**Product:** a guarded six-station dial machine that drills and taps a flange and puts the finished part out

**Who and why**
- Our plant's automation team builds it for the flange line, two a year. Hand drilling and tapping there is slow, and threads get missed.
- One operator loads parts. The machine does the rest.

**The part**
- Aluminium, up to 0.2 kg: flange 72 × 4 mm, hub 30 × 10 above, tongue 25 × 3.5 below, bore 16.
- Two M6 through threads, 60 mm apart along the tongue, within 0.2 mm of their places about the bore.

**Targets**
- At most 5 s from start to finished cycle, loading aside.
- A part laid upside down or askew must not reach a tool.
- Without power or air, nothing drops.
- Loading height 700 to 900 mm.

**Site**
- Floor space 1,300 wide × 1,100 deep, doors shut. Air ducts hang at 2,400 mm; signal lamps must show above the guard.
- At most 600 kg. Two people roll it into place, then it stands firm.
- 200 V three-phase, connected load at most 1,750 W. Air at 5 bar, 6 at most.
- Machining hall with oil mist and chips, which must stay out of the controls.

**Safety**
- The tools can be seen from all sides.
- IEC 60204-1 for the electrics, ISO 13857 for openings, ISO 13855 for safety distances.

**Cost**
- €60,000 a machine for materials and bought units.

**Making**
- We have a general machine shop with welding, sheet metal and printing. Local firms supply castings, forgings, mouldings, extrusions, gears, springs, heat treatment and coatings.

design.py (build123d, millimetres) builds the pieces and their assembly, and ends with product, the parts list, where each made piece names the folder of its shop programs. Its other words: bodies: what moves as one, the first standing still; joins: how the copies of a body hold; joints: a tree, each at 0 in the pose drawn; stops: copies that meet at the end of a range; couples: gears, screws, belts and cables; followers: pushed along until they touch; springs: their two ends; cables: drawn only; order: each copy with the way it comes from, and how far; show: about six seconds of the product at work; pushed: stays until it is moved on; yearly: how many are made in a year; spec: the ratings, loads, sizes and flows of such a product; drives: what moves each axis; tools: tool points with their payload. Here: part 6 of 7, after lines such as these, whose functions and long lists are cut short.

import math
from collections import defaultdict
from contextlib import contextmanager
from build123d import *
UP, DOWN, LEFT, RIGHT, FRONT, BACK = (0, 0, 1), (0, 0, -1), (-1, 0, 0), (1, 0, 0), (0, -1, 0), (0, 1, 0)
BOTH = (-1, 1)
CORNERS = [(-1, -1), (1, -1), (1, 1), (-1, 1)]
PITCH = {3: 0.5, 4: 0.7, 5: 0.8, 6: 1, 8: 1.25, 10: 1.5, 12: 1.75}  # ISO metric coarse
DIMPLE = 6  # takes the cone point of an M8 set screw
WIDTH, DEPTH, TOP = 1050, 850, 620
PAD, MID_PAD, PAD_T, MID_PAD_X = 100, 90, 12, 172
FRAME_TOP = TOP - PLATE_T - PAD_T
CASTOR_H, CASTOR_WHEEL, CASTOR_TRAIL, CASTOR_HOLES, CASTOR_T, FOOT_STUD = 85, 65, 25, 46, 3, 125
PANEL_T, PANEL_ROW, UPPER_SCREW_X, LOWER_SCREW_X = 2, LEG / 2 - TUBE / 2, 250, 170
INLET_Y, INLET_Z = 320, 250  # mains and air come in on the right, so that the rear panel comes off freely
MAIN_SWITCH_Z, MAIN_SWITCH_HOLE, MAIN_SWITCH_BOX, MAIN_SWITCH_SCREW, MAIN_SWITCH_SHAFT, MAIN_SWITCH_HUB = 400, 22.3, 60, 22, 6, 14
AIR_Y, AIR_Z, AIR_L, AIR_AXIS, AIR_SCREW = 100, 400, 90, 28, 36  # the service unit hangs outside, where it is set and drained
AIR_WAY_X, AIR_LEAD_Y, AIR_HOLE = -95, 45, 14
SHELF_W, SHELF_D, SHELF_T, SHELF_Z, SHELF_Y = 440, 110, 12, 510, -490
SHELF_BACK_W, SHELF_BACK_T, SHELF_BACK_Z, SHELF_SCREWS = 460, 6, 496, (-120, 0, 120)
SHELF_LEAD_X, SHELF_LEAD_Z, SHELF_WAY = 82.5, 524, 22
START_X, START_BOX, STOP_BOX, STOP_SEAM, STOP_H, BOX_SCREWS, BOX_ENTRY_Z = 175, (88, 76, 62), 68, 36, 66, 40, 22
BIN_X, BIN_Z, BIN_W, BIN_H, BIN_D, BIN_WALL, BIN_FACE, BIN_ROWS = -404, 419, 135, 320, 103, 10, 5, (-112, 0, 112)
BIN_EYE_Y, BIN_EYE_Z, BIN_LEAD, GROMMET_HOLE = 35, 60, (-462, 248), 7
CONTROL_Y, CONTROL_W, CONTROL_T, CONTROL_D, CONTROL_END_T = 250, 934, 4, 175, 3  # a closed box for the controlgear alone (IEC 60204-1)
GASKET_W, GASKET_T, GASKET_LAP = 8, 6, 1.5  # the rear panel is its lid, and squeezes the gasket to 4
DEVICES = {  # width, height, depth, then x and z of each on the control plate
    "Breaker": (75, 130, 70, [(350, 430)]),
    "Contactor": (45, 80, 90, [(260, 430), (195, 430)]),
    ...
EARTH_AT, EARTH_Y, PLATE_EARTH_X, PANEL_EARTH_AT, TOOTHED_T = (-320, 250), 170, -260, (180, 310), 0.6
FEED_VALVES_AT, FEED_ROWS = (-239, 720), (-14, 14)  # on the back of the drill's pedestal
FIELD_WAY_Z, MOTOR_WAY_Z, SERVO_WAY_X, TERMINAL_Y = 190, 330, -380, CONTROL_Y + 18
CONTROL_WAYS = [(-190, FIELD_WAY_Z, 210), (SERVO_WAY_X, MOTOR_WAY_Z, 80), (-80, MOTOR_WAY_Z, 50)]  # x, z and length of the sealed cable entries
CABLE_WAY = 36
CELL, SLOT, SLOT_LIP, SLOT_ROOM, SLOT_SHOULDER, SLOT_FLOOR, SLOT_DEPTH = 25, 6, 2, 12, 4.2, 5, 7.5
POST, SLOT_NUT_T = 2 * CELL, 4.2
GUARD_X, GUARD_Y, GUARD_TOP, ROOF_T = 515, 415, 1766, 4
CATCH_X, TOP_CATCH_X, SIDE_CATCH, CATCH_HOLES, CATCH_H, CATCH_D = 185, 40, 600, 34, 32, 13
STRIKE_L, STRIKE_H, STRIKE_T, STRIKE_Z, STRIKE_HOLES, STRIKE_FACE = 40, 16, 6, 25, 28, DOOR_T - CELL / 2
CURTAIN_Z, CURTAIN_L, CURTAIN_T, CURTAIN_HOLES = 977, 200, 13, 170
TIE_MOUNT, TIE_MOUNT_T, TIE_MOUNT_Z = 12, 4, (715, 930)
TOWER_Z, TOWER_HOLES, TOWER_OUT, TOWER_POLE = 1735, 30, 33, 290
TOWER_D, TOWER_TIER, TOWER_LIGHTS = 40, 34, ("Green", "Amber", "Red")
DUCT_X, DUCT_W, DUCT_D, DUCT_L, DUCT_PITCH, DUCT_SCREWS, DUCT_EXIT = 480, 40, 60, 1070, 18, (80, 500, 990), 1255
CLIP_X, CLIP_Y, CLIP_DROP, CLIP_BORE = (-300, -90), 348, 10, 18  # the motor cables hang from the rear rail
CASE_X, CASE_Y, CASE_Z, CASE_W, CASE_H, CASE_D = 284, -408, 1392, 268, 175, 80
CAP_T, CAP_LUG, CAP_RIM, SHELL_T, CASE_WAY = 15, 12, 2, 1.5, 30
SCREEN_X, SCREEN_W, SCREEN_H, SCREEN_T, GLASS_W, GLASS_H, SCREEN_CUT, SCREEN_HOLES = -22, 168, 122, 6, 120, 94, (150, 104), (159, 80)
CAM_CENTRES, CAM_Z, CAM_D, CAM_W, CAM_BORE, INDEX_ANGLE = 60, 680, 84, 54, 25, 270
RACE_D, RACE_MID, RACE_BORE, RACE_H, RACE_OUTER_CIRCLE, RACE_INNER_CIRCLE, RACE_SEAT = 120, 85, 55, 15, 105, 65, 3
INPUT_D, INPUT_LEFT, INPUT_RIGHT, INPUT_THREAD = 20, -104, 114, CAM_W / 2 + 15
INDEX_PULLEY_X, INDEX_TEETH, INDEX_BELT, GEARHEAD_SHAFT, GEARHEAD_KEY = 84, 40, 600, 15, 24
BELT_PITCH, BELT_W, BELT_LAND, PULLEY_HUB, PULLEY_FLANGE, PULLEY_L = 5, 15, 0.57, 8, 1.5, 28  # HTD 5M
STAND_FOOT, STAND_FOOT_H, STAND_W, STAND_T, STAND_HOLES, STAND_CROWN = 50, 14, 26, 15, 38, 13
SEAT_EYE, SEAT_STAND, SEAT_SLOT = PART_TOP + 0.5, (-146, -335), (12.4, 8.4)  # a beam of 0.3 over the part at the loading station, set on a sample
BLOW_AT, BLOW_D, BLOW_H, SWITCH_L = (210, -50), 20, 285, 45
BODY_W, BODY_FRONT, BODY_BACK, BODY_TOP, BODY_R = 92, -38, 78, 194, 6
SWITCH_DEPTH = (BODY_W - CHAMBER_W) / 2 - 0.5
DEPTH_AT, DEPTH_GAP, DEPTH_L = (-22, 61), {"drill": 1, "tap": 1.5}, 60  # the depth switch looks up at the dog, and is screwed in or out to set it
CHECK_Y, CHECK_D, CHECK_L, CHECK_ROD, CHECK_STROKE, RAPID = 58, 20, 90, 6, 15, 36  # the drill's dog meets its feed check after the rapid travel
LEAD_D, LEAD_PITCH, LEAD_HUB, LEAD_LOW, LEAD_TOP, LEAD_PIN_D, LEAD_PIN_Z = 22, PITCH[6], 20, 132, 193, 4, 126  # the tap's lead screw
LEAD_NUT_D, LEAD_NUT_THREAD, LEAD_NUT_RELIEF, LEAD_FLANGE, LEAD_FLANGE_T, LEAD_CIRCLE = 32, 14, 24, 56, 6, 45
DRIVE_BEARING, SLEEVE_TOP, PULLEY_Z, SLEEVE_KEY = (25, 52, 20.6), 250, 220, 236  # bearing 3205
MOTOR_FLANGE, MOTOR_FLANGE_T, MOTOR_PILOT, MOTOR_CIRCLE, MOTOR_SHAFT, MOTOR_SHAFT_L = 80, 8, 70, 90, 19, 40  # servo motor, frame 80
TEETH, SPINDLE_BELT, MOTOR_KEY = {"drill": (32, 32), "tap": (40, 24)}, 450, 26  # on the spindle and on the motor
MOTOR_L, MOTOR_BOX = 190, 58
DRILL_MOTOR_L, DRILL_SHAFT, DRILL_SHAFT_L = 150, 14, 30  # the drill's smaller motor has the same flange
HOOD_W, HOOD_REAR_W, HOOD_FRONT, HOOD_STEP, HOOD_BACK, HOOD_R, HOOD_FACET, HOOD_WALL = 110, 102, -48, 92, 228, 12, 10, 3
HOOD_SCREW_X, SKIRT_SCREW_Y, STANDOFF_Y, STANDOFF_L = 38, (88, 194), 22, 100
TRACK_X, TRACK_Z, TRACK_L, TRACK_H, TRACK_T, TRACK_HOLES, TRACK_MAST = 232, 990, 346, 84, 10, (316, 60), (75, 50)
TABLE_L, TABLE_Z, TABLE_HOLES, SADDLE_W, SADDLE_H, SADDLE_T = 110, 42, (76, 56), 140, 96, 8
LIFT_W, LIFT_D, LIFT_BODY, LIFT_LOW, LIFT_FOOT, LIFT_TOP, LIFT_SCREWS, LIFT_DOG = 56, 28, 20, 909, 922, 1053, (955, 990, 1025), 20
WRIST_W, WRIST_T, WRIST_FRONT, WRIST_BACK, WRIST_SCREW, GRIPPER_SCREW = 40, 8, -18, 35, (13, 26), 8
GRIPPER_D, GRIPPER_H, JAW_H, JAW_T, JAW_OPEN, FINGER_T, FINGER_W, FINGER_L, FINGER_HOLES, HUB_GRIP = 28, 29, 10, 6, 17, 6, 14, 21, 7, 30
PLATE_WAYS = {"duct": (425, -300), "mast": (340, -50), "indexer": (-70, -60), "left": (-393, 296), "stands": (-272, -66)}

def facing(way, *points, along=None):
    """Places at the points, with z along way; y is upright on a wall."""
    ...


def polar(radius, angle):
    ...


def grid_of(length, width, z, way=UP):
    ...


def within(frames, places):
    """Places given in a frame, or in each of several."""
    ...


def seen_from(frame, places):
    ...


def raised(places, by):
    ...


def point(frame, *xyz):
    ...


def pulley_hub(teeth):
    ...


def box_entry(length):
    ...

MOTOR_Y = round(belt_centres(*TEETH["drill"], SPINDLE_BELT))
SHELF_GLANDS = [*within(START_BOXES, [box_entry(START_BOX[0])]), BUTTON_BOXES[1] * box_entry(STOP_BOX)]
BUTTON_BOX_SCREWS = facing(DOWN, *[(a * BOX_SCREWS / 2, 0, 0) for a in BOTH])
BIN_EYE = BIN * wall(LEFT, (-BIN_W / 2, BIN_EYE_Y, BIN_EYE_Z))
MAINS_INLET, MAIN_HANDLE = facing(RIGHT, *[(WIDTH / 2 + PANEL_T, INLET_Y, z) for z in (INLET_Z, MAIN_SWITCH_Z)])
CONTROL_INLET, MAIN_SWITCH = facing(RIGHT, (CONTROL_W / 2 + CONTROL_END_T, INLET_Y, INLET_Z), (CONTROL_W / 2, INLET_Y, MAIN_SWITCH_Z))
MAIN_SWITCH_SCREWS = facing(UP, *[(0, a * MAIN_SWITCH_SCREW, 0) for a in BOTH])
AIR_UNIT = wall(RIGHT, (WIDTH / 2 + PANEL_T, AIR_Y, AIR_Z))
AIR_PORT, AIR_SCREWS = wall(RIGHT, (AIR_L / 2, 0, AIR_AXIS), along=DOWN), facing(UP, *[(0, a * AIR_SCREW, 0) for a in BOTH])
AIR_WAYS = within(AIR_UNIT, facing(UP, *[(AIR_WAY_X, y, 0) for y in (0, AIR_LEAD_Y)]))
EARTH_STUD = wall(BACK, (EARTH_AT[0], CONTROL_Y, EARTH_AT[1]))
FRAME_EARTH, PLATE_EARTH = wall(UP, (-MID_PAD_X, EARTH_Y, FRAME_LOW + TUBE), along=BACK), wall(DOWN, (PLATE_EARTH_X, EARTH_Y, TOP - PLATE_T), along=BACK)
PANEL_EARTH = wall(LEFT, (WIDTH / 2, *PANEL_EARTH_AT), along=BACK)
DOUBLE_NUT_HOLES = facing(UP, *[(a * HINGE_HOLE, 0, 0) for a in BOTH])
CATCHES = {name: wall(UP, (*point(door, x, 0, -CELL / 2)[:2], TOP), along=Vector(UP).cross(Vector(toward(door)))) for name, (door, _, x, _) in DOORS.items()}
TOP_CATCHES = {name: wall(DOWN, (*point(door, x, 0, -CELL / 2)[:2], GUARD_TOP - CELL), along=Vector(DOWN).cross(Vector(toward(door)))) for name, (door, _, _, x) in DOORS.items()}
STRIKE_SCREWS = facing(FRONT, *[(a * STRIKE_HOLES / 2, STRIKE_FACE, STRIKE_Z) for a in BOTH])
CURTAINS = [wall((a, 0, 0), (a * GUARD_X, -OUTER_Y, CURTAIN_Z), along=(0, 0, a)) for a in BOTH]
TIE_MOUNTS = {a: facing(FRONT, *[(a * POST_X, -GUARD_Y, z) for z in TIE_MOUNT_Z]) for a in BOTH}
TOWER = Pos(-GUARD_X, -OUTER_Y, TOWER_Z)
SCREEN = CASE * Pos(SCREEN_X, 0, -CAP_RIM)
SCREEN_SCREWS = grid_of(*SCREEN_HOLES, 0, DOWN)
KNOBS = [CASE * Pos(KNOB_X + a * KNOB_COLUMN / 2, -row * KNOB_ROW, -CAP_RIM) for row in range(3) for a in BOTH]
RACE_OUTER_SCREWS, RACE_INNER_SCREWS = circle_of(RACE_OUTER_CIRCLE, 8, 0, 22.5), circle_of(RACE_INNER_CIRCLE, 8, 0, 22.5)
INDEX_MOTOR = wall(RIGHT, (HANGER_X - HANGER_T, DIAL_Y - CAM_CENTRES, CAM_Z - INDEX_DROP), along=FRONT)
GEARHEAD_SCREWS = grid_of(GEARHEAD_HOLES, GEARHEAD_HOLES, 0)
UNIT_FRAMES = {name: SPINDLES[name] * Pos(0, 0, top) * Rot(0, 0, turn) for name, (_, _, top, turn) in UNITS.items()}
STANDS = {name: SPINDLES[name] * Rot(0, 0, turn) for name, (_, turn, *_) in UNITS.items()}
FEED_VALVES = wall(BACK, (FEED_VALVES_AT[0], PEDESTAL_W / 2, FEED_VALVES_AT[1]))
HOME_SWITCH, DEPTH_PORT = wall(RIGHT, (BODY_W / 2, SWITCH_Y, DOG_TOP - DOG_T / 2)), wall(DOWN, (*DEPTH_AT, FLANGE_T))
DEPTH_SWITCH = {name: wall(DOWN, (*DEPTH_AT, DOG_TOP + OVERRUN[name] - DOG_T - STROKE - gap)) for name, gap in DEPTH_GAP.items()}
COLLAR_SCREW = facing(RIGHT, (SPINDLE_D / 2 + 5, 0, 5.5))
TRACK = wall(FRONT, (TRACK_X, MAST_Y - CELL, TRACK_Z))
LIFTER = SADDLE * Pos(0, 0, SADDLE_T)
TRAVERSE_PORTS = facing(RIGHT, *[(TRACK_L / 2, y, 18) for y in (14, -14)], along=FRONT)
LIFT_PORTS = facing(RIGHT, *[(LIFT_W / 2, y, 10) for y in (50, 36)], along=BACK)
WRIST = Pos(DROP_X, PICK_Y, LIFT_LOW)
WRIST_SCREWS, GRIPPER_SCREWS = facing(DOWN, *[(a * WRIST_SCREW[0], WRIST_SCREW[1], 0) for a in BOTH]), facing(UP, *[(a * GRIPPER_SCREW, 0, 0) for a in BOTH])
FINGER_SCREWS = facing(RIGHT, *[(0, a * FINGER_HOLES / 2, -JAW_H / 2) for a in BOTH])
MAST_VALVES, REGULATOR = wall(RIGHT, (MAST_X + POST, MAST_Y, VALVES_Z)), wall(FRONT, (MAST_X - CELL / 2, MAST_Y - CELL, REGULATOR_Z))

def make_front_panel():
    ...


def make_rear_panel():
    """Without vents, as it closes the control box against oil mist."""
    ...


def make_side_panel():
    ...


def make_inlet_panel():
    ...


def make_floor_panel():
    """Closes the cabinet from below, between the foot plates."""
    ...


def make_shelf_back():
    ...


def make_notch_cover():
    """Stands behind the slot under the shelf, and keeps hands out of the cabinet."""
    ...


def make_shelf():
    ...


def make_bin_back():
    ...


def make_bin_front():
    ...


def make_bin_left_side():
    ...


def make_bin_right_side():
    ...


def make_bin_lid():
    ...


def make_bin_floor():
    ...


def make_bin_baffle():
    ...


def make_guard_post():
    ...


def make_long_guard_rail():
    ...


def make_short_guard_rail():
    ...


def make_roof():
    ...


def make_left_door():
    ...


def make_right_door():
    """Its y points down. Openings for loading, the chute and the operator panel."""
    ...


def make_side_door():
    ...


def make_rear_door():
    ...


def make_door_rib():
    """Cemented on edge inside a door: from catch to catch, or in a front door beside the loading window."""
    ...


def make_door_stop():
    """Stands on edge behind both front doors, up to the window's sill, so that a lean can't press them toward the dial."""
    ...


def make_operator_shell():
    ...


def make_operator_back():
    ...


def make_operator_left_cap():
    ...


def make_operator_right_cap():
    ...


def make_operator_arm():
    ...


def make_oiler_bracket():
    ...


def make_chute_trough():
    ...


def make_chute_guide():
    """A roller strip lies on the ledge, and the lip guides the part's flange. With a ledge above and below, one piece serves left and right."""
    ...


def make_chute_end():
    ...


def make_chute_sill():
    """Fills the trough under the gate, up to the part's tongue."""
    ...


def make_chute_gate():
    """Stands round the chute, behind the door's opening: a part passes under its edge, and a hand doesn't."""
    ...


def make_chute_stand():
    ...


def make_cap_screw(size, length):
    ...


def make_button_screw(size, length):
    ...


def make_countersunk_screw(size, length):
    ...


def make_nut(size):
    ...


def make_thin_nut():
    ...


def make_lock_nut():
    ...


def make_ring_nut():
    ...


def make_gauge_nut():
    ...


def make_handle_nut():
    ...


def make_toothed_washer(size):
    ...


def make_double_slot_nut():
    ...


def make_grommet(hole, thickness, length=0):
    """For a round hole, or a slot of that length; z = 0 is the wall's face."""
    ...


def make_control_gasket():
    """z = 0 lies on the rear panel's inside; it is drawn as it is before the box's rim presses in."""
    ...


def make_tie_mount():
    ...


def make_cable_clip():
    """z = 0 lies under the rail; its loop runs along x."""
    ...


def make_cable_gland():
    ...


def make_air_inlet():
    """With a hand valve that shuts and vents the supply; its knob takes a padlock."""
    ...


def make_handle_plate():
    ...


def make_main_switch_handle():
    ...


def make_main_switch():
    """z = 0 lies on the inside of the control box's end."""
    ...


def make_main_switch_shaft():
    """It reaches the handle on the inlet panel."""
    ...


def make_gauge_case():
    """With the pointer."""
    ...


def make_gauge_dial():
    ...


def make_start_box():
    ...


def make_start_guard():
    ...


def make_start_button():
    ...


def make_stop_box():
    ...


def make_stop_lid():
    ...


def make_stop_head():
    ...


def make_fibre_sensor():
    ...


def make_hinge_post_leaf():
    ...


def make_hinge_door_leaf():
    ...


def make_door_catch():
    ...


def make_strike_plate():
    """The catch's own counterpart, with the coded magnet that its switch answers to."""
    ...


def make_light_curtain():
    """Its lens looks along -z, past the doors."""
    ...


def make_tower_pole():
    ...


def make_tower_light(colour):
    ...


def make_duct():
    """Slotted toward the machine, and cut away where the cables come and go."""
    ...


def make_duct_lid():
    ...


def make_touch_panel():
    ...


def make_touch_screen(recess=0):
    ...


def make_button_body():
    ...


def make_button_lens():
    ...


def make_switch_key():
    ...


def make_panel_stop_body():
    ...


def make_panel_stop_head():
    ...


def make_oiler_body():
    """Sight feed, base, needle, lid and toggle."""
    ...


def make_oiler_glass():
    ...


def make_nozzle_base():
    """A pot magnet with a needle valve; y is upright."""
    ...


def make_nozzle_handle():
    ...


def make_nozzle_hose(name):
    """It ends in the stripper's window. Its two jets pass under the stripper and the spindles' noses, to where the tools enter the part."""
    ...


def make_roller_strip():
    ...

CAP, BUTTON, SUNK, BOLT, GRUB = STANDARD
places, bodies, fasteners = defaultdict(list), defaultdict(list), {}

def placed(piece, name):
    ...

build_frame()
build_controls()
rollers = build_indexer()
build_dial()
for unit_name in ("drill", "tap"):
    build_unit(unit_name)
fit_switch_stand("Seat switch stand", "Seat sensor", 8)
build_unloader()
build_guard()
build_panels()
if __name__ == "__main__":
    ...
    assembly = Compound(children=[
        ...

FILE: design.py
        *placed(make_cap_screw(3, 10), "Cap screw M3x10"),  # Cap screw M3x10
        *placed(make_cap_screw(4, 16), "Cap screw M4x16"),  # Cap screw M4x16
        *placed(make_chute_trough(), "Chute trough"),  # Chute trough
        *placed(make_chute_guide(), "Chute guide"),  # Chute guide
        *placed(make_roller_strip(), "Roller strip"),  # Roller strip
        *placed(make_chute_sill(), "Chute sill"),  # Chute sill
        *placed(make_chute_gate(), "Chute gate"),  # Chute gate
        *placed(make_chute_end(), "Chute end"),  # Chute end
        *placed(make_chute_stand(), "Chute stand"),  # Chute stand
        *placed(make_button_screw(4, 16), "Button screw M4x16"),  # Button screw M4x16
        *placed(make_button_screw(4, 12), "Button screw M4x12"),  # Button screw M4x12
        *placed(make_guard_post(), "Guard post"),  # Guard post
        *placed(make_double_slot_nut(), "Double slot nut"),  # Double slot nut
        *placed(make_long_guard_rail(), "Long guard rail"),  # Long guard rail
        *placed(make_short_guard_rail(), "Short guard rail"),  # Short guard rail
        *placed(make_cable_clip(), "Cable clip"),  # Cable clip
        *placed(make_tie_mount(), "Tie mount"),  # Tie mount
        *placed(make_roof(), "Roof"),  # Roof
        *placed(make_button_screw(5, 10), "Button screw M5x10"),  # Button screw M5x10
        *placed(make_light_curtain(), "Light curtain"),  # Light curtain
        *placed(make_tower_pole(), "Tower pole"),  # Tower pole
        *placed(make_tower_light("Green"), "Green tower light"),  # Green tower light
        *placed(make_tower_light("Amber"), "Amber tower light"),  # Amber tower light
        *placed(make_tower_light("Red"), "Red tower light"),  # Red tower light
        *placed(make_duct(), "Duct"),  # Duct
        *placed(make_duct_lid(), "Duct lid"),  # Duct lid
        *placed(make_oiler_bracket(), "Oiler bracket"),  # Oiler bracket
        *placed(make_oiler_body(), "Oiler body"),  # Oiler body
        *placed(make_oiler_glass(), "Oiler glass"),  # Oiler glass
        *placed(make_lock_nut(), "Lock nut"),  # Lock nut
        *placed(make_nozzle_base(), "Oil nozzle base"),  # Oil nozzle base
        *placed(make_nozzle_handle(), "Oil nozzle handle"),  # Oil nozzle handle
        *placed(make_nozzle_hose("drill"), "Oil nozzle hose"),  # Oil nozzle hose
        *placed(make_nozzle_hose("tap"), "Tap nozzle hose"),  # Tap nozzle hose
        *placed(make_operator_arm(), "Operator arm"),  # Operator arm
        *placed(make_operator_right_cap(), "Operator right cap"),  # Operator right cap
        *placed(make_operator_shell(), "Operator shell"),  # Operator shell
        *placed(make_grommet(CASE_WAY, SHELL_T), "Grommet 30"),  # Grommet 30
        *placed(make_touch_panel(), "Touch panel"),  # Touch panel
        *placed(make_touch_screen(), "Touch screen"),  # Touch screen
        *placed(make_panel_stop_body(), "Panel stop body"),  # Panel stop body
        *placed(make_panel_stop_head(), "Panel stop head"),  # Panel stop head
        *placed(make_button_body(), "Key switch"),  # Key switch
        *placed(make_switch_key(), "Switch key"),  # Switch key
        *placed(make_button_body(), "Button body"),  # Button body
        *placed(make_button_lens(), "Green button lens"),  # Green button lens
        *placed(make_button_lens(), "Orange button lens"),  # Orange button lens
        *placed(make_button_lens(), "Red button lens"),  # Red button lens
        *placed(make_button_lens(), "Black button lens"),  # Black button lens
        *placed(make_ring_nut(), "Ring nut"),  # Ring nut
        *placed(make_operator_left_cap(), "Operator left cap"),  # Operator left cap
        *placed(make_operator_back(), "Operator back"),  # Operator back
        *placed(make_door_catch(), "Door catch"),  # Door catch
        *placed(make_left_door(), "Left door"),  # Left door
        *placed(make_strike_plate(), "Strike plate"),  # Strike plate
        *placed(make_button_screw(4, 10), "Button screw M4x10"),  # Button screw M4x10
        *placed(make_hinge_post_leaf(), "Hinge post leaf"),  # Hinge post leaf
        *placed(make_hinge_door_leaf(), "Hinge door leaf"),  # Hinge door leaf
        *placed(make_countersunk_screw(4, 10), "Countersunk screw M4x10"),  # Countersunk screw M4x10
        *placed(make_right_door(), "Right door"),  # Right door
        *placed(make_side_door(), "Side door"),  # Side door
        *placed(make_rear_door(), "Rear door"),  # Rear door
        *placed(make_door_rib(), "Door rib"),  # Door rib
        *placed(make_door_stop(), "Door stop"),  # Door stop
        *placed(make_shelf_back(), "Shelf back"),  # Shelf back
        *placed(make_grommet(SHELF_WAY, SHELF_BACK_T), "Grommet 22"),  # Grommet 22
        *placed(make_shelf(), "Shelf"),  # Shelf
        *placed(make_notch_cover(), "Notch cover"),  # Notch cover
        *placed(make_button_screw(5, 6), "Button screw M5x6"),  # Button screw M5x6
        *placed(make_button_screw(5, 12), "Button screw M5x12"),  # Button screw M5x12
        *placed(make_start_box(), "Start box"),  # Start box
        *placed(make_start_guard(), "Start guard"),  # Start guard
        *placed(make_start_button(), "Start button"),  # Start button
        *placed(make_stop_box(), "Stop box"),  # Stop box
        *placed(make_stop_lid(), "Stop lid"),  # Stop lid
        *placed(make_stop_head(), "Stop head"),  # Stop head
        *placed(make_cap_screw(4, 20), "Cap screw M4x20"),  # Cap screw M4x20
        *placed(make_cable_gland(), "Cable gland"),  # Cable gland
        *placed(make_front_panel(), "Front panel"),  # Front panel
        *placed(make_grommet(GROMMET_HOLE, PANEL_T), "Grommet 7"),  # Grommet 7
        *placed(make_gauge_case(), "Gauge case"),  # Gauge case
        *placed(make_gauge_dial(), "Gauge dial"),  # Gauge dial
        *placed(make_gauge_nut(), "Gauge nut"),  # Gauge nut
        *placed(make_bin_back(), "Bin back"),  # Bin back
        *placed(make_bin_left_side(), "Bin left side"),  # Bin left side
        *placed(make_bin_right_side(), "Bin right side"),  # Bin right side
        *placed(make_bin_lid(), "Bin lid"),  # Bin lid
        *placed(make_bin_floor(), "Bin floor"),  # Bin floor
        *placed(make_fibre_sensor(), "Fibre sensor"),  # Fibre sensor
        *placed(make_bin_baffle(), "Bin baffle"),  # Bin baffle
        *placed(make_button_screw(5, 16), "Button screw M5x16"),  # Button screw M5x16
        *placed(make_nut(4), "Nut M4"),  # Nut M4
        *placed(make_nut(5), "Nut M5"),  # Nut M5

        *placed(make_thin_nut(), "Thin nut M5"),  # Thin nut M5
        *placed(make_bin_front(), "Bin front"),  # Bin front
        *placed(make_rear_panel(), "Rear panel"),  # Rear panel
        *placed(make_control_gasket(), "Control gasket"),  # Control gasket
        *placed(make_side_panel(), "Side panel"),  # Side panel
        *placed(make_inlet_panel(), "Inlet panel"),  # Inlet panel
        *placed(make_air_inlet(), "Air inlet"),  # Air inlet
        *placed(make_handle_plate(), "Handle plate"),  # Handle plate
        *placed(make_main_switch_handle(), "Main switch handle"),  # Main switch handle
        *placed(make_handle_nut(), "Handle nut"),  # Handle nut
        *placed(make_main_switch(), "Main switch"),  # Main switch
        *placed(make_main_switch_shaft(), "Main switch shaft"),  # Main switch shaft
        *placed(make_floor_panel(), "Floor panel"),  # Floor panel
        *placed(make_grommet(AIR_HOLE, PANEL_T), "Grommet 14"),  # Grommet 14
        *placed(make_toothed_washer(5), "Toothed washer"),  # Toothed washer
    ])


# ---------------------------------------------------------------- the product

CREAM, TEAL, WARM_GREY, PALE_GREY, SMOKE = "#d5d6c4 paint", "#1f8fb0 paint", "#a3a296 paint", "#d8dad6 paint", "clear"
MADE = [  # material, finish, pieces
    ("mild steel S235", CREAM, "Leg, Long rail, Side rail, Cross rail, Corner pad, Middle pad, Foot plate, Shelf back, Shelf, Control plate, Control end, Control inlet end"),
    ("steel DC01", CREAM, "Front panel, Rear panel, Side panel, Inlet panel, Floor panel"),
    ("steel DC01", "black paint", "Notch cover"),
    ("mild steel S235", "#7d848b paint", "Top plate"),
    ("mild steel S235", "nickel", "Pedestal sole, Pedestal tube, Pedestal top, Motor hanger, Sump plate, Support ring, Ring post, Locating block, Dwell flag, Column collar, Blow post, Stripper shoe"),
    ("steel C45", "nickel", "Dial, Bearing cover, Barrel"),
    ("steel C45", "ground steel", "Input shaft, Output shaft, Turret, Backup block, Fixture, Spindle, Lead screw, Drive sleeve, Head gear, Tool spindle, Feed dog, Finger"),
    ("steel C45", "chrome", "Column, Quill, Tap quill"),
    ("spring steel", "blackened steel", "Return spring"),
    ("phosphor bronze", "phosphor bronze", "Lead nut"),
    ("cast iron", "#6f665c paint", "Indexer housing"),
    ("cast iron", TEAL, "Column foot, Column clamp, Unit clamp"),
    ("aluminium 6063-T6", "aluminium", "Guard post, Long guard rail, Short guard rail, Unloader mast"),
    ("aluminium 6061-T6", "aluminium", "Operator arm, Dwell switch stand, Home switch stand, Part switch stand, Seat switch stand, Head cap, Head body, Belt plate, Traverse plate, Saddle plate, Wrist plate, Belt curb, Chip pan"),
    ("aluminium 6061-T6", WARM_GREY, "Unit body"),
    ("aluminium 6061-T6", PALE_GREY, "Operator left cap, Operator right cap"),
    ("aluminium 5052-H32", PALE_GREY, "Operator shell, Operator back"),
    ("stainless steel 304", "stainless steel", "Cover shim, Bin baffle, Oiler bracket, Stripper bracket, Chute trough, Chute stand"),
    ("PA12", WARM_GREY, "Belt skirt, Belt lid"),
    ("PA12", "#4a4740 paint", "Belt guard"),
    ("PC", "clear", "Roof, Left door, Right door, Side door, Rear door, Door rib, Door stop, Chute gate"),
    ("acrylic", SMOKE, "Bin back, Bin front, Bin left side, Bin right side, Bin lid, Bin floor"),
    ("acrylic", "#24241f plastic", "Unit window"),
    ("acetal (POM)", "#1f4fd0 plastic", "Chute guide, Chute end"),
    ("acetal (POM)", "black plastic", "Chute sill"),
    ("acetal (POM)", "#2f9e72 plastic", "Dial cap"),
    ("phenolic laminate", "#5a3526 plastic", "Drill stripper, Tap stripper"),
]
pieces = {name: {"folder": name.lower().replace(" ", "_"), "material": material, "finish": finish} for material, finish, names in MADE for name in names.split(", ")}
pieces.update({name: {"bought": size, "finish": "blackened steel" if name.startswith(GRUB) else "zinc steel"} for name, size in fasteners.items()})
pieces.update({name: {"bought": size} for name, size in {
    "Nut M4": "ISO4032 M4", "Nut M5": "ISO4032 M5", "Nut M6": "ISO4032 M6", "Nut M12": "ISO4032 M12", "Switch nut": "ISO4035 M8x1", "Dowel 10x30": "ISO2338 10x30", "Home pin": "ISO2338 4x30",
    "Dowel 4x20": "ISO2338 4x20", "Thin nut M5": "ISO4035 M5", "Cable gland": "GLAND M16",
    "Cover O-ring": "ORING 54x2", "Barrel O-ring": "ORING 62x2", "Piston ring": "ORING 52x3"}.items()})
pieces["Cable gland"]["finish"] = "black plastic"
for black_screw in ("Button screw M8x8", "Button screw M8x6", "Button screw M5x6", "Hexagon bolt M6x60"):
    pieces[black_screw]["finish"] = "blackened steel"


def thread(size, depth, holes, male=False, pitch=None):
    return [{"male": male, "d": size, "pitch": pitch or PITCH[size], "from": list(point(hole)), "to": list(point(hole, 0, 0, -depth))} for hole in holes]


def stud(size, length, pitch=None, top=0):
    return thread(size, length, [Pos(0, 0, top)], True, pitch)


def nut_thread(size, height, pitch):
    return thread(size, height, [Pos(0, 0, height)], pitch=pitch)


def buy(sold_as, material, *parts):
    """A unit as it is sold. Each part: name, finish, grams, threads."""
    for name, finish, grams, *threads in parts:
        pieces[name] = {"bought": sold_as, "material": material, "finish": finish, "grams": grams, **({"threads": sum(threads, [])} if threads else {})}


ZINC, BRIGHT, BLACK, RUBBER = "zinc steel", "ground steel", "black plastic", "black rubber"
slot_thread = lambda size, holes: thread(size, SLOT_NUT_T, raised(holes, -SLOT_LIP))
buy("T-slot nut, slot 6, M5", "mild steel", ("Slot nut M5", ZINC, 4, slot_thread(5, [Pos()])))
buy("T-slot nut, slot 6, M4", "mild steel", ("Slot nut M4", ZINC, 4, slot_thread(4, [Pos()])))
buy("T-slot nut, slot 6, two M4 at 27", "mild steel", ("Double slot nut", ZINC, 13, slot_thread(4, DOUBLE_NUT_HOLES)))
buy("hex lock nut M16x1.5, 19 across flats, 2.8 high", "brass", ("Lock nut", "nickel", 3, nut_thread(16, 2.8, 1.5)))
buy("slotted ring nut M16x1 for panel switches", "brass", ("Ring nut", "nickel", 2, nut_thread(16, 4, 1)))
buy("slotted ring nut M30x1.5", "pa6", ("Gauge nut", BLACK, 2, nut_thread(30, 5, 1.5)))
buy("slotted ring nut M22x1.5", "pa6", ("Handle nut", BLACK, 2, nut_thread(22, 5, 1.5)))
buy("bearing lock nut KM5, M25x1.5", "steel", ("Cam nut", BRIGHT, 30, nut_thread(CAM_BORE, 7, 1.5)))
for key_name, key_size, key_grams in (("Key 5x12", "5 x 5 x 12", 2), ("Key 5x20", "5 x 5 x 20", 4), ("Key 6x20", "6 x 6 x 20", 5), ("Key 8x25", "8 x 7 x 25", 10), ("Feather key", "5 x 5 x 90", 17)):
    buy(f"parallel key DIN6885 A {key_size}, steel C45", "steel C45", (key_name, BRIGHT, key_grams))
buy("large washer 4.5 x 16 x 2", "steel", ("End washer M4", ZINC, 3))
buy("shaft end washer 5.5 x 20 x 2", "steel", ("End washer M5", ZINC, 5))
buy("shaft end washer 6.6 x 24 x 2", "steel", ("End washer M6", ZINC, 7))
buy("large washer 9 x 32 x 2", "steel", ("End washer M8", ZINC, 12))
buy("support washer DIN988 20 x 28 x 2", "steel", ("Abutment ring", BRIGHT, 5))
buy("support washer DIN988 42 x 52 x 2.5", "steel", ("Spring ring", BRIGHT, 14))
buy("set screw with cone point ISO4027 M8x12", "steel", ("Cone screw", "blackened steel", 3, stud(8, 9, top=13 - DIMPLE / 2)))
for bush_name, bush_size, bush_grams in (("Barrel bush", "40 x 44 x 40", 78), ("Body bush", "40 x 44 x 20", 39), ("Guide bush", "10 x 12 x 12", 3)):
    buy(f"wrapped composite bush {bush_size}, ptfe lined", "steel, bronze and ptfe", (bush_name, "tin", bush_grams))
buy("hardened and ground shaft 10 x 180", "bearing steel 100Cr6", ("Guide rod", BRIGHT, 111))
buy("deep-groove ball bearing 6002-2Z C3, 15 x 32 x 9", "bearing steel 100Cr6", ("Ball bearing outer ring", BRIGHT, 20), ("Ball bearing inner ring", BRIGHT, 10))
buy("support washer DIN988 25 x 35 x 2", "steel", ("Support washer", BRIGHT, 7))
buy("bearing spacer 15 x 20 x 20", "steel", ("Pinion spacer", BRIGHT, 21))
buy("bearing spacer 15 x 20 x 25", "steel", ("Bearing spacer", BRIGHT, 26))
buy("toothed lock washer DIN6797 A 5.3", "spring steel", ("Toothed washer", ZINC, 0.2))
buy("toothed lock washer DIN6797 A 4.3", "spring steel", ("Toothed washer M4", ZINC, 0.1))
buy("ring terminal M4 for 2.5 mm2", "copper", ("Earth lug", "tin", 2))
buy("shaft collar for bearings, 15 x 25 x 10", "steel", ("Shaft collar", "blackened steel", 23, thread(4, 5, COLLAR_SCREW)))
buy("hexagon standoff M5 x 100, male and female", "steel", ("Standoff", "nickel", 44, stud(5, 8), thread(5, 10, [Pos(0, 0, STANDOFF_L)])))
buy("double-row angular contact bearing 3205 2RS, 25 x 52 x 20.6", "bearing steel 100Cr6", ("Drive bearing outer ring", BRIGHT, 125), ("Drive bearing inner ring", BRIGHT, 65))
buy("tapered-roller bearing ISO355 2DB, 20 x 47 x 15.25", "bearing steel 100Cr6", ("Taper bearing cup", BRIGHT, 45), ("Taper bearing cone", BRIGHT, 80))
buy("cross-roller ring RU85 with mounting holes, 55 x 120 x 15", "bearing steel 100Cr6", ("Output bearing outer ring", BRIGHT, 620),
    ("Output bearing inner ring", BRIGHT, 360, thread(5, RACE_H, raised(RACE_INNER_SCREWS, RACE_H))))
buy("rotary shaft seal 20 x 35 x 7, type A, nbr", "rubber", ("Input seal", RUBBER, 8))
buy("rotary shaft seal 40 x 62 x 7, type A, nbr", "rubber", ("Output seal", RUBBER, 20))
buy("pneumatic rod seal 40 x 48 x 6, nbr", "rubber", ("Rod seal", RUBBER, 3))
buy("metal-cased rod wiper 40 x 48 x 4, nbr", "rubber", ("Rod wiper", RUBBER, 8))
buy("screw plug DIN908 M10x1, coated seat", "steel", ("Oil plug", "blackened steel", 6, stud(10, 6, 1)))
buy("screw plug DIN908 M20x1.5", "steel", ("Blanking plug", "blackened steel", 42, stud(CHECK_D, 14, 1.5)))
buy("sintered breather M5", "brass", ("Breather", "brass", 2, stud(5, 4)))
buy("oil sight glass M20x1.5", "aluminium", ("Sight glass", "aluminium", 12, stud(20, 6, 1.5)))
buy("plug for a hole of 14, epdm", "rubber", ("Hole plug", RUBBER, 1))
for grommet_hole, grommet_grams in ((GROMMET_HOLE, 0.3), (AIR_HOLE, 0.8), (SHELF_WAY, 2), (CASE_WAY, 2)):
    buy(f"grommet for a hole of {grommet_hole}, epdm", "rubber", (f"Grommet {grommet_hole}", RUBBER, grommet_grams))
buy(f"sealing grommet with membrane for a hole of {CABLE_WAY}, IP65, nbr", "rubber", (f"Grommet {CABLE_WAY}", RUBBER, 8))
for *_, entry_length in CONTROL_WAYS:
    buy(f"cable entry grommet with membrane for a slot of {entry_length} x {CABLE_WAY}, IP65, nbr", "rubber", (f"Cable entry {entry_length}", RUBBER, entry_length // 12))
buy(f"self-adhesive sealing strip {GASKET_W} x {GASKET_T}, closed-cell nbr foam, cut to length", "foam", ("Control gasket", RUBBER, 20))
buy("cable clip 18 for profiles with slot 6", "pa6", ("Cable clip", BLACK, 4))
buy("self-adhesive cable tie mount 12 x 12", "abs", ("Tie mount", "white plastic", 0.5))
for pulley_name, pulley_teeth, pulley_bore, pulley_grams in (
        ("Gearhead pulley", INDEX_TEETH, GEARHEAD_SHAFT, 175), ("Input pulley", INDEX_TEETH, INPUT_D, 165),
        ("Spindle pulley", TEETH["tap"][0], DRIVE_BEARING[0], 150), ("Motor pulley", TEETH["tap"][1], MOTOR_SHAFT, 52),
        ("Drill spindle pulley", TEETH["drill"][0], DRIVE_BEARING[0], 92), ("Drill motor pulley", TEETH["drill"][1], DRILL_SHAFT, 118)):
    buy(f"timing pulley HTD 5M, {pulley_teeth} teeth, 15 mm belt, bore {pulley_bore}", "aluminium 6061",
        (pulley_name, "aluminium", pulley_grams, thread(5, (pulley_hub(pulley_teeth) - pulley_bore) / 2, facing(BACK, (0, pulley_hub(pulley_teeth) / 2, PULLEY_HUB / 2)))))
for belt_name, belt_length in (("Index belt", INDEX_BELT), ("Spindle belt", SPINDLE_BELT), ("Drill belt", SPINDLE_BELT)):
    buy(f"timing belt round-tooth 5 mm, 15 wide, endless, {belt_length} long", "rubber", (belt_name, RUBBER, belt_length // 20))
buy("swivel castor, top plate 60 x 60, 65 x 24 nylon, 200 kg", "steel and nylon", ("Castor fork", ZINC, 280), ("Castor wheel", BLACK, 90))
buy("levelling foot M12 x 100, base 60, 700 kg", "steel", ("Levelling foot", ZINC, 330, stud(12, FOOT_STUD - 28, top=FOOT_STUD)))
for device, rating, colour, device_grams in (
        ("Breaker", "earth leakage breaker 3 poles 200 V 15 A 30 mA", "grey plastic", 600), ("Contactor", "contactor 3 poles 200 V 12 A, coil 24 V", "grey plastic", 330),
        ("Drill amplifier", "servo amplifier 200 V 400 W 2.8 A with brake output and safe torque off", BLACK, 1000),
        ("Servo amplifier", "servo amplifier 200 V 750 W 4.4 A with brake output and safe torque off", BLACK, 1300),
        ("Inverter", "frequency inverter 200 V 0.4 kW 2.5 A with brake output and safe torque off", "dark grey plastic", 700), ("Power supply", "power supply 200 V to 24 V 5 A", "aluminium", 600),
        ("Safety controller", "safety controller 24 V, 12 inputs, 4 outputs", "yellow plastic", 300), ("Controller", "programmable controller 24 V, 32 inputs, 24 outputs", "dark grey plastic", 650),
        ("Terminal rail", "terminal rail, 30 three-level ways, 20 A, with earth bar", BLACK, 400)):
    buy(rating, "plastic and metal", (device, colour, device_grams))
buy("air filter with automatic drain, regulator and soft-start dump valve 24 V with silencer, inlet M16x1.5", "plastic and metal", ("Air service unit", "grey plastic", 750, thread(16, 20, [AIR_PORT], pitch=1.5)))
buy("manifold of four solenoid valves 24 V 1 W with silencers: two 5/3 on double pilot-check spacers, one detented 5/2, one twin 3/2 normally closed", "aluminium", ("Valve manifold", "aluminium", 300))
buy("manifold of two solenoid valves 24 V 1 W with silencers, IP65: one 5/2 with spring return, one 3/2 normally closed", "aluminium", ("Feed manifold", "aluminium", 170))
buy("air coupling with stud M16x1.5 for tube 8, with padlockable shut-off and exhaust valve", "brass", ("Air inlet", "nickel", 150, stud(16, 18, 1.5)))
buy("padlockable handle 48 x 48 for a main switch, neck M22x1.5", "pa6", ("Handle plate", "yellow plastic", 20, stud(22, 14, 1.5)), ("Main switch handle", "red plastic", 25))
buy("main switch 3 poles 200 V 20 A, detented at on and off, with a square shaft of 6", "pa6 and brass", ("Main switch", "grey plastic", 160, thread(4, 9, MAIN_SWITCH_SCREWS)), ("Main switch shaft", ZINC, 20))
buy("panel pressure gauge 42, 0 to 10 bar", "steel and brass", ("Gauge case", "black paint", 80, stud(30, 12, 1.5)), ("Gauge dial", "white paint", 2))
box_threads = lambda length: thread(4, 10, BUTTON_BOX_SCREWS) + thread(16, 8, [box_entry(length)], pitch=1.5)
buy("push button station 88 x 76 with guard ring, 24 V, 1 NO + 1 NC", "abs", ("Start box", "#d5d6c4 plastic", 220, box_threads(START_BOX[0])), ("Start guard", "chrome", 25), ("Start button", BLACK, 10))
buy("emergency stop box 68 x 68, 36 mm head, 24 V, 2 NC", "abs", ("Stop box", BLACK, 110, box_threads(STOP_BOX)), ("Stop lid", "yellow plastic", 45), ("Stop head", "red plastic", 18))
buy("diffuse light sensor M4, 24 V", "stainless steel", ("Fibre sensor", BLACK, 2, stud(4, BIN_WALL)))
buy("profile gusset 28 x 28 x 20", "aluminium", ("Gusset", "aluminium", 15))
buy("profile hinge 42 x 45", "aluminium", ("Hinge post leaf", "aluminium", 16), ("Hinge door leaf", "aluminium", 10))
buy("magnetic door catch with coded reed switch, 24 V, 2 NC", "abs", ("Door catch", "light grey plastic", 22))
buy("coded magnet actuator 40 x 16 for the door catch, two M4 inserts", "abs and ferrite", ("Strike plate", "light grey plastic", 10, thread(4, STRIKE_T, STRIKE_SCREWS)))
buy("flat safety light curtain 200, 24 V, sender or receiver", "aluminium", ("Light curtain", "aluminium", 180))
buy("signal tower 40 on a pole, three lights, 24 V 3 W", "aluminium and polycarbonate", ("Tower pole", "aluminium", 230), *[(f"{colour} tower light", f"{tint} plastic", 15) for colour, tint in zip(TOWER_LIGHTS, ("green", "orange", "red"))])
buy("slotted wiring duct 40 x 60", "pvc", ("Duct", "#a9abb0 plastic", 390))
buy("clip-on lid for wiring duct 40", "pvc", ("Duct lid", "#a9abb0 plastic", 150))
buy("touch panel 5.7 inch, 24 V 8 W", "abs and glass", ("Touch panel", "#26272b plastic", 600, thread(4, SCREEN_T - 0.8, SCREEN_SCREWS)), ("Touch screen", "#5d666e plastic", 55))
panel_thread = stud(16, 12, 1)
buy("push button 16 mm, 24 x 18, 24 V, 1 NO", "pa6", ("Button body", BLACK, 10, panel_thread), *[(f"{colour} button lens", f"{colour.lower()} plastic", 1) for colour in ("Green", "Orange", "Red", "Black")])
buy("key switch 16 mm, 24 x 18, 24 V, 2 positions", "pa6 and brass", ("Key switch", BLACK, 16, panel_thread), ("Switch key", "nickel", 6))
buy("emergency stop button 16 mm, 28 mm head, 24 V, 2 NC", "pa6", ("Panel stop body", "yellow plastic", 12, panel_thread), ("Panel stop head", "red plastic", 9))
buy("oil mist lubricator 350 ml with sight feed", "aluminium and glass", ("Oiler body", "nickel", 450, stud(16, 14, 1.5)), ("Oiler glass", "clear", 140))
buy("oil mist nozzle on a pot magnet, with valve, jointed hose and twin jet", "steel, neodymium magnet and acetal", ("Oil nozzle base", "#8d9096 paint", 480), ("Oil nozzle handle", "red plastic", 2), ("Oil nozzle hose", BLACK, 45), ("Tap nozzle hose", BLACK, 45))
buy("air nozzle with jointed hose, stud M8", "aluminium and acetal", ("Blow nozzle block", BLACK, 19, thread(8, 12, facing(BACK, (0, -20, 0)), True)), ("Blow nozzle hose", BLACK, 40))
buy("air nozzle with a bendable copper pipe 4, stud M5, tube 4", "brass and copper", ("Nest nozzle", "nickel", 18, stud(5, 4)))
buy("globoidal index cam, 60 centres, 6 stops, 270 degrees, hardened and ground", "case-hardening steel 16MnCr5", ("Globoidal cam", BRIGHT, 1360))
buy("needle cam follower 14 for index turrets, ground stud 8", "bearing steel 100Cr6", ("Cam follower", BRIGHT, 15))
buy("gear motor 200 V three-phase 90 W, 30:1, with brake", "aluminium, steel and copper", ("Index motor", "dark grey paint", 5200, thread(6, 14, GEARHEAD_SCREWS)), ("Index motor shaft", BRIGHT, 90))
buy("AC servo motor 200 V 750 W, frame 80, 2.4 N m at 3000 rpm, with encoder and brake", "aluminium, steel and copper", ("Spindle motor", "#2c2d29 paint", 3700), ("Spindle motor shaft", BRIGHT, 140))
buy("AC servo motor 200 V 400 W, frame 80, shaft 14 x 30, 1.27 N m at 3000 rpm, with encoder and brake", "aluminium, steel and copper", ("Drill motor", "#2c2d29 paint", 2700), ("Drill motor shaft", BRIGHT, 70))
buy("hydraulic feed check M20x1.5, stroke 15, 100 to 1700 N, adjustable, with return spring", "steel", ("Feed check", "blackened steel", 170, stud(CHECK_D, CHECK_L, 1.5)), ("Feed check rod", "chrome", 9))
buy("hex lock nut M20x1.5, 24 across flats, 6 high", "steel", ("Feed check nut", "blackened steel", 9, nut_thread(CHECK_D, 6, 1.5)))
buy("mini roller strip 8 x 8, rollers of 7 at a pitch of 8, cut to 293", "acetal and steel", ("Roller strip", "#2a6fd8 plastic", 25))
switch_thread = stud(8, SWITCH_L - 5, 1, SWITCH_L - 5)
buy("inductive proximity switch M8x1, 24 V, 2.5 mm", "stainless steel", ("Proximity switch", "nickel", 12, switch_thread))
buy("inductive proximity switch M8x1, 60 long, 24 V, 2 mm", "stainless steel", ("Depth switch", "nickel", 16, stud(8, DEPTH_L - 5, 1, DEPTH_L - 5)))
buy("diffuse laser sensor M8x1 with background suppression, 24 V, 100 mm, spot 0.3", "stainless steel", ("Part sensor", "nickel", 14, switch_thread))
buy("diffuse laser sensor M8x1 with background suppression, 24 V, 200 mm, spot 0.3", "stainless steel", ("Seat sensor", "nickel", 14, switch_thread))
buy("meter-out speed valve, elbow M5, tube 4", "brass and pbt", ("Speed valve", "nickel", 9, stud(5, 4)))
buy("stub drill 5, shank 6, HSS", "high-speed steel", ("Twist drill", "blackened steel", 8))
buy("machine tap M6, shank 6 with square 4.9, HSS", "high-speed steel", ("Machine tap", BRIGHT, 10))
buy("guided rodless air cylinder, bore 20, stroke 150, with two shock absorbers and two reed switches", "aluminium", ("Traverse cylinder", "aluminium", 1700, thread(5, 6, TRAVERSE_PORTS)), ("Traverse table", "aluminium", 290, thread(5, 10, grid_of(*TABLE_HOLES, 0))))
buy("air cylinder with slide table, bore 16, stroke 30, with end lock and two reed switches", "aluminium", ("Lift cylinder", "aluminium", 420, thread(5, 5, LIFT_PORTS)), ("Lift table", "aluminium", 230, thread(4, 10, seen_from(LIFTER, within(WRIST, WRIST_SCREWS)))))
buy("parallel gripper on an air cylinder, bore 16, stroke 8, with closing spring and reed switch", "aluminium and steel", ("Gripper", "aluminium", 70, thread(4, 9, raised(GRIPPER_SCREWS, GRIPPER_H))), ("Gripper jaw", BRIGHT, 8, thread(3, JAW_T, FINGER_SCREWS)))
buy("miniature air regulator with gauge, tube 4", "pbt", ("Air regulator", BLACK, 60), ("Regulator dial", "white plastic", 0.2))
pieces["Input shaft"]["threads"] = [part for a in BOTH for part in thread(CAM_BORE, INPUT_THREAD - CAM_W / 2, facing((0, 0, a), (0, 0, a * INPUT_THREAD)), True, 1.5)]
pieces["Lead screw"]["threads"] = stud(LEAD_D, LEAD_TOP - LEAD_LOW, LEAD_PITCH, LEAD_TOP)
pieces["Lead nut"]["threads"] = thread(LEAD_D, LEAD_NUT_THREAD, facing(DOWN, (0, 0, LEAD_LOW)), pitch=LEAD_PITCH)

LEAD, GREY_LEAD, EARTH_LEAD, BLUE_TUBE, WHITE_TUBE = "black rubber", "#b9b9b0 plastic", "#8fb02a plastic", "#3f8fc8 plastic", "#e6e6df plastic"
BEHIND_ARMS = 1165  # the height at which leads and tubes cross to the units
DRIVERS = [("Drill amplifier", 0), ("Servo amplifier", 0), ("Inverter", 0)]  # of the drill, the tap and the index
cables, terminals = [], iter(range(-274, -104, 7))


def cable(d, finish, *route, bend=8):
    """Runs from corner to corner, in bends of up to so many diameters. A body's name moves the corners after it to that body."""
    body, corners = "frame", []
    for item in route:
        body, corners = (item, corners) if isinstance(item, str) else (body, corners + [(body, Vector(item))])
    runs = [b - a for (_, a), (_, b) in zip(corners, corners[1:])]
    room = [run.length * (0.5 if 0 < k < len(runs) - 1 else 0.95) for k, run in enumerate(runs)]
    through = [(*corners[0], runs[0])]
    for k, (body, corner) in enumerate(corners[1:-1]):
        back = min(room[k], room[k + 1], bend * d * math.tan(math.radians(runs[k].get_angle(runs[k + 1]) / 2)))
        through += [(body, corner + run.normalized() * side * back, run) for side, run in zip(BOTH, runs[k:k + 2])]
    through.append((*corners[-1], runs[-1]))
    apart = [spot for spot, after in zip(through, through[1:]) if (after[1] - spot[1]).length > 0.3] + through[-1:]
    cables.append({"d": d, "finish": finish, "through": [[body, [round(v, 2) for v in at], [round(v, 3) for v in way.normalized()]] for body, at, way in apart]})


def terminal(device, end, across=0, copy=0):
    _, height, _, spots = DEVICES[device]
    return spots[copy][0] + across, TERMINAL_Y, spots[copy][1] + end * height / 2


def driver(k, end, across=0):
    return terminal(DRIVERS[k][0], end, across, DRIVERS[k][1])


def at_height(spot, z):
    return *tuple(spot)[:2], z


def link(d, start, end, z, finish=LEAD):
    cable(d, finish, start, at_height(start, z), at_height(end, z), end)


def from_terminals():
    """From the next free terminal, forward through the control plate."""
    x = next(terminals)
    return [at_height((x, TERMINAL_Y), terminal("Terminal rail", -1)[2]), (x, TERMINAL_Y, FIELD_WAY_Z), (x, CONTROL_Y - 70, FIELD_WAY_Z)]


def riser(way, dx, dy, top, low=FIELD_WAY_Z):
    """Up through a hole of the top plate."""
    x, y = PLATE_WAYS[way]
    return [(x + dx, y + dy, low), (x + dx, y + dy, top)]


def coil(start, turns, radius=14, pitch=-9):
    x, y, z = start
    return [(x + CORNERS[k % 4][0] * radius, y + CORNERS[k % 4][1] * radius, z + pitch * k / 4) for k in range(-1, 4 * turns + 1)]


def wire_controls():
    above, between, back, ahead = 526, 338, CONTROL_Y + 80, CONTROL_Y - 45
    mains = terminal("Breaker", -1)
    line, load = point(MAIN_SWITCH, 0, -MAIN_SWITCH_BOX / 2, -48), point(MAIN_SWITCH, 18, 0, -MAIN_SWITCH_BOX)
    split = point(CONTROL_INLET, 0, -4, -9)  # the earth core leaves the lead behind its gland
    cable(9.5, LEAD, (WIDTH / 2 + 75, DEPTH / 2 + 40, 5), (WIDTH / 2 + 75, INLET_Y, 5), point(MAINS_INLET, 0, 0, 73), at_height(line, INLET_Z), line, bend=3.5)  # runs on to a plug
    cable(6, LEAD, load, (375, *load[1:]), (375, load[1], 290), at_height(mains, 290), mains)
    link(6, terminal("Breaker", 1, -15), terminal("Contactor", 1), above)
    link(6, terminal("Contactor", -1, 10), terminal("Contactor", -1, 0, 1), between + 25)
    for k in range(3):
        link(6, terminal("Contactor", 1, 8 * k - 10, 1), driver(k, 1), above - 12 + 7 * k)
        link(3, terminal("Controller", 1, 60 - 50 * k), driver(k, -1, -22), between - 6 * k, GREY_LEAD)
        link(3, driver(k - 1, -1, -30) if k else terminal("Safety controller", 1, -16), driver(k, -1, -12), between + 12, GREY_LEAD)
    load, supply = terminal("Breaker", 1, 15), terminal("Power supply", 1, 12)
    cable(6, LEAD, load, at_height(load, above), (410, TERMINAL_Y, above), (410, TERMINAL_Y + 22, between), (supply[0] + 50, TERMINAL_Y + 22, between), at_height(supply, between), supply)
    link(3, terminal("Safety controller", 1), terminal("Contactor", -1, -14, 1), between, GREY_LEAD)
    link(3, terminal("Safety controller", 1, 7), terminal("Contactor", -1, -14), between - 8, GREY_LEAD)
    for across, (device, end) in enumerate((("Safety controller", 0), ("Controller", 50))):
        link(4, terminal("Power supply", -1, 20 * across - 10), terminal(device, -1, end), 175 - 6 * across, GREY_LEAD)
    link(5, terminal("Safety controller", 1, -7), terminal("Terminal rail", 1, 60), 322, GREY_LEAD)
    link(8, terminal("Controller", 1, -62), terminal("Terminal rail", 1, 76), 322 + 8, GREY_LEAD)
    earth = terminal("Terminal rail", -1, 0)
    bar_left, bar_right = earth[0] - 90, earth[0] + 90
    cable(3, EARTH_LEAD, split, (split[0] - 30, split[1], split[2] - 6), (split[0] - 100, back, 170), (bar_right + 20, back, 170), (bar_right + 16, TERMINAL_Y - 8, 240), (bar_right, TERMINAL_Y - 8, 240))
    cable(3, EARTH_LEAD, (bar_left, TERMINAL_Y - 8, 240), (EARTH_AT[0] + 22, TERMINAL_Y - 8, 240), (EARTH_AT[0] + 22, CONTROL_Y + 5, 212), (EARTH_AT[0], CONTROL_Y + 3, 212), point(EARTH_STUD, 0, -16, 3))
    bonds = [(FRAME_EARTH, bar_left, 248, -5, []), (PLATE_EARTH, bar_left, 256, 5, [(PLATE_EARTH_X, ahead + 15, 520)]), (PANEL_EARTH, bar_right, 256, 0, [(WIDTH / 2 - 60, ahead, FIELD_WAY_Z)])]
    for lug, bar, z, up, way in bonds:  # out of the box, through the ends of the long entry
        side, level = math.copysign(1, bar - earth[0]), FIELD_WAY_Z + up
        cable(3, EARTH_LEAD, (bar, TERMINAL_Y + 8, z), (bar + 16 * side, TERMINAL_Y + 8, z), (bar + 5 * side, TERMINAL_Y + 8, level), (bar + 5 * side, ahead + 15, level), *way, point(lug, 45, 0, 3), point(lug, 16, 0, 3))
    start = driver(2, -1)
    cable(8, LEAD, start, at_height(start, MOTOR_WAY_Z), (start[0], -60, MOTOR_WAY_Z), point(INDEX_MOTOR, -170, 0, -135), point(INDEX_MOTOR, -70, 0, -135))
    hung = GUARD_TOP - CELL - CLIP_DROP
    arches = {  # the tap's cables hang in the clips, and the drill's are tied to them
        "drill": [(-399, 300, 1615), (-385, 120, 1592), (-345, 0, 1548), (-243, -2, 1642), (-218, 0, 1560)],
        "tap": [(-387, 300, hung - 35), (-370, CLIP_Y + 4, hung), (-15, CLIP_Y + 4, hung), (100, 352, 1612), (-52, 195, 1668), (-108, 200, 1618), (-122, 200, 1540)],
    }
    for k, (name, frame) in enumerate(UNIT_FRAMES.items()):
        for d, side in ((8, 0), (5, 1)):  # the motor's with its brake's, and the encoder's
            start, shift = driver(k, -1, 8 + 12 * side), Vector(0, -8 * side, 0)
            lane, box = back + 20 * k + 9 * side, [point(frame, 20 - 16 * side, y, BODY_TOP - 65) for y in (HOOD_BACK + 32, MOTOR_Y + MOTOR_BOX)]
            x, up = SERVO_WAY_X - 15 + 20 * k + 10 * side, riser("left", 12 * k - 6, 4 - 8 * side, TOP + 80, FRAME_TOP - 28)
            over_box = [(x, lane, MOTOR_WAY_Z), (x, ahead - 15, MOTOR_WAY_Z), (x, ahead - 15, up[0][2])]
            cable(d, LEAD, start, at_height(start, MOTOR_WAY_Z), (start[0], lane, MOTOR_WAY_Z), *over_box, *up,
                  *[Vector(corner) + shift for corner in arches[name]], *box, bend=12)

def wire_cell():
    low, gap = TOP + 3, FRAME_TOP + PAD_T / 2
    for k, finish in enumerate((LEAD, LEAD)):  # to the touch panel, and to the buttons
        y, end = -335 - 12 * k, point(KNOBS[4], 0, 0, -34) if k else point(SCREEN, 16, 1 - SCREEN_CUT[1] / 2, -25)
        cable(10, finish, *from_terminals(), *riser("duct", 4 - 9 * k, -8 * k, TOP + 15), (DUCT_X + 8, y, TOP + 85), (DUCT_X + 8, y, DUCT_EXIT + 28 - 6 * k), (424, y - 8, DUCT_EXIT + 28 - 6 * k), (385, y - 15, 1172 + 10 * k),
              (310 + 8 * k, -364, 1172 + 10 * k), (CASE_X - 6 + 12 * k, -365, 1250), (CASE_X - 6 + 12 * k, -365, 1318 + 30 * k), end)
    for a, curtain in zip(BOTH, CURTAINS):
        foot = at_height(point(curtain, 0, 0, CURTAIN_T / 2), CURTAIN_Z - CURTAIN_L / 2)
        tied = [point(TIE_MOUNTS[a][0], 0, up, TIE_MOUNT_T + 2) for up in (-45, 40)]
        cable(4, GREY_LEAD, *from_terminals(), (a * 440, -290, FIELD_WAY_Z), (a * 440, -290, gap), (a * 532, -290, gap), (a * 532, -335, gap), (a * 532, -422, TOP + 14), *tied, (a * 521, -423, 815), at_height(foot, foot[2] - 30), foot)
    cable(5, LEAD, *from_terminals(), (-450, -275, FIELD_WAY_Z), (-450, -275, gap), (-538, -275, gap), (-538, -335, gap), (-538, -380, TOP + 35), (-522, -380, TOP + 130), (-522, -380, 1290), (-538, -395, 1450), (-526, -400, 1620),
          point(TOWER, -TOWER_OUT, 0, -50), point(TOWER, -TOWER_OUT, 0, -9))
    chain = [CATCHES[name] for name in ("right side door", "right front door", "left front door", "left side door", "left rear door", "right rear door")]
    tail = lambda catch, side, out=0: point(catch, 6 * side, CATCH_D / 2 + out, 3)
    cable(4, LEAD, *from_terminals(), *riser("duct", 0, 10, TOP + 20), (PLATE_WAYS["duct"][0] + 25, -262, TOP + 20), tail(chain[0], 1, 25), tail(chain[0], 1))
    detours = [[(400, -250, low), (400, -366, low), (215, -366, low)], [(120, -402, low), (48, -402, low), (40, -335, low), (-40, -335, low), (-48, -402, low), (-130, -402, low)], [(-428, -368, low), (-452, -358, low)], [(-450, 200, low), (-450, 320, low), (-380, 345, low)], []]
    for first, second, detour in zip(chain, chain[1:], detours):
        cable(3, LEAD, tail(first, -1), tail(first, -1, 22), *detour, tail(second, 1, 22), tail(second, 1))
    upper, high = [TOP_CATCHES[name] for name in ("right side door", "right front door", "left front door", "left side door", "left rear door", "right rear door")], GUARD_TOP - CELL - 3
    cable(4, LEAD, *from_terminals(), *riser("duct", -9, 5, TOP + 15), (DUCT_X - 8, -322, TOP + 72), (DUCT_X - 8, -322, 1705), (DUCT_X - 30, -280, high), tail(upper[0], 1, 45), tail(upper[0], 1))
    detours = [[(420, -235, high), (400, -350, high)], [], [(-420, -355, high)], [(-440, 300, high), (-380, 325, high), (-50, 325, high)], []]
    for first, second, detour in zip(upper, upper[1:], detours):
        cable(3, LEAD, tail(first, 1 - 2 * (first is upper[0])), tail(first, 1 - 2 * (first is upper[0]), 22), *detour, tail(second, -1, 22), tail(second, -1))
    for gland, (across, up) in zip(SHELF_GLANDS, ((0, -5), (3, 2), (-3, 2))):
        x, z = SHELF_LEAD_X + across, SHELF_LEAD_Z + up
        outside = [at_height((x, SHELF_Y), point(gland)[2])] if across else [(x, -447, z), (-62, -447, 513), point(gland, 0, 0, 55)]
        cable(4, GREY_LEAD, *from_terminals(), (x, -330, FIELD_WAY_Z), (x, -330, z), *outside, point(gland, 0, 0, -8), bend=3.5)
    cable(2.5, LEAD, *from_terminals(), (BIN_LEAD[0], -380, FIELD_WAY_Z), (BIN_LEAD[0], -380, BIN_LEAD[1]), (BIN_LEAD[0], -445, BIN_LEAD[1]), (-490, -460, BIN_LEAD[1] + 15), point(BIN_EYE, 0, 0, 24), point(BIN_EYE, 0, 0, 12))
    stands = [(places["Proximity switch"][0], "indexer", (0, 0), []), (places["Proximity switch"][1], "stands", (0, -11), [(-212, -110, low), (-212, -360, low)]),
              (places["Part sensor"][0], "duct", (-10, -1), [(380, -330, low), (360, -359, low), (180, -359, low)])]
    for switch, way, shift, detour in stands:
        behind = point(switch, 0, 0, SWITCH_L + 14)
        cable(3, LEAD, *from_terminals(), *riser(way, *shift, TOP + 25 if detour else CAM_Z), *detour, *[at_height(behind, low)] * bool(detour), behind, point(switch, 0, 0, SWITCH_L))
    behind, seat = [point(places["Seat sensor"][0], 0, 0, SWITCH_L + out) for out in (14, 0)]
    tied = [(SEAT_STAND[0] - STAND_T / 2 - 2, SEAT_STAND[1], z) for z in (low, SEAT_EYE - 70)]  # up the stand, out of the chip pan's way
    cable(3, LEAD, *from_terminals(), *riser("stands", -8, 3, TOP + 25), (-205, -110, low), (-205, -290, low), *tied, at_height(behind, SEAT_EYE - 30), behind, seat)
    for k, (name, frame) in enumerate(UNIT_FRAMES.items()):
        tip = SWITCH_L - SWITCH_DEPTH
        home = [point(frame * HOME_SWITCH, ahead, 0, out) for ahead, out in ((150, 26), (85, 32), (35, tip + 16), (0, tip + 16), (0, tip))]
        for side, end in enumerate((home, [point(frame * DEPTH_SWITCH[name], 0, 0, DEPTH_L)])):
            cable(3, LEAD, *from_terminals(), *riser("stands", 4 * side + 4, 6 * k - 3, BEHIND_ARMS + 4 * side), at_height(end[0], BEHIND_ARMS + 4 * side), *end)
    cable(4, LEAD, *from_terminals(), *riser("stands", -3, 8, FEED_VALVES_AT[1]), *[point(STANDS["drill"] * FEED_VALVES, -CELL - out, 0, 7) for out in (40, 0)])
    inside = point(AIR_WAYS[1], 0, 0, -60)
    cable(4, LEAD, *from_terminals(), at_height(inside, FIELD_WAY_Z), inside, point(AIR_WAYS[1], 0, 0, AIR_AXIS), point(AIR_UNIT, 9 - AIR_L / 2, AIR_LEAD_Y, AIR_AXIS))  # the dump valve's coil
    cable(6, LEAD, *from_terminals(), *riser("mast", -5, 0, 1020), point(MAST_VALVES, 12, -80, 24), point(MAST_VALVES, 12, -37, 24))
    reeds = [point(TRACK, TRACK_L / 2 - 15, -TRACK_H / 2 - down, TRACK_T + 30) for down in (48, 0)]  # the reed switches of traverse, lift and gripper
    cable(3, LEAD, *from_terminals(), *riser("mast", 0, 9, 850), (400, -110, 870), *reeds)
    cable(2, LEAD, point(MAST_VALVES, -CELL, -20, 7), point(MAST_VALVES, -90, -20, 7), *coil((378, -222, 1085), 8, 7, -4.5), "traverse", *[point(LIFTER, LIFT_W / 2 + out, 22, 10) for out in (22, 0)])
    cable(2, LEAD, point(MAST_VALVES, -CELL, -32, 7), point(MAST_VALVES, -50, -32, 7), (410, -215, 1040), *coil((386, -228, 1026), 8, 7, -5), "lift", (345, -272, 936),
          *[point(WRIST, *polar(GRIPPER_D / 2 + out, -55), -WRIST_T - 11) for out in (26, 0)])
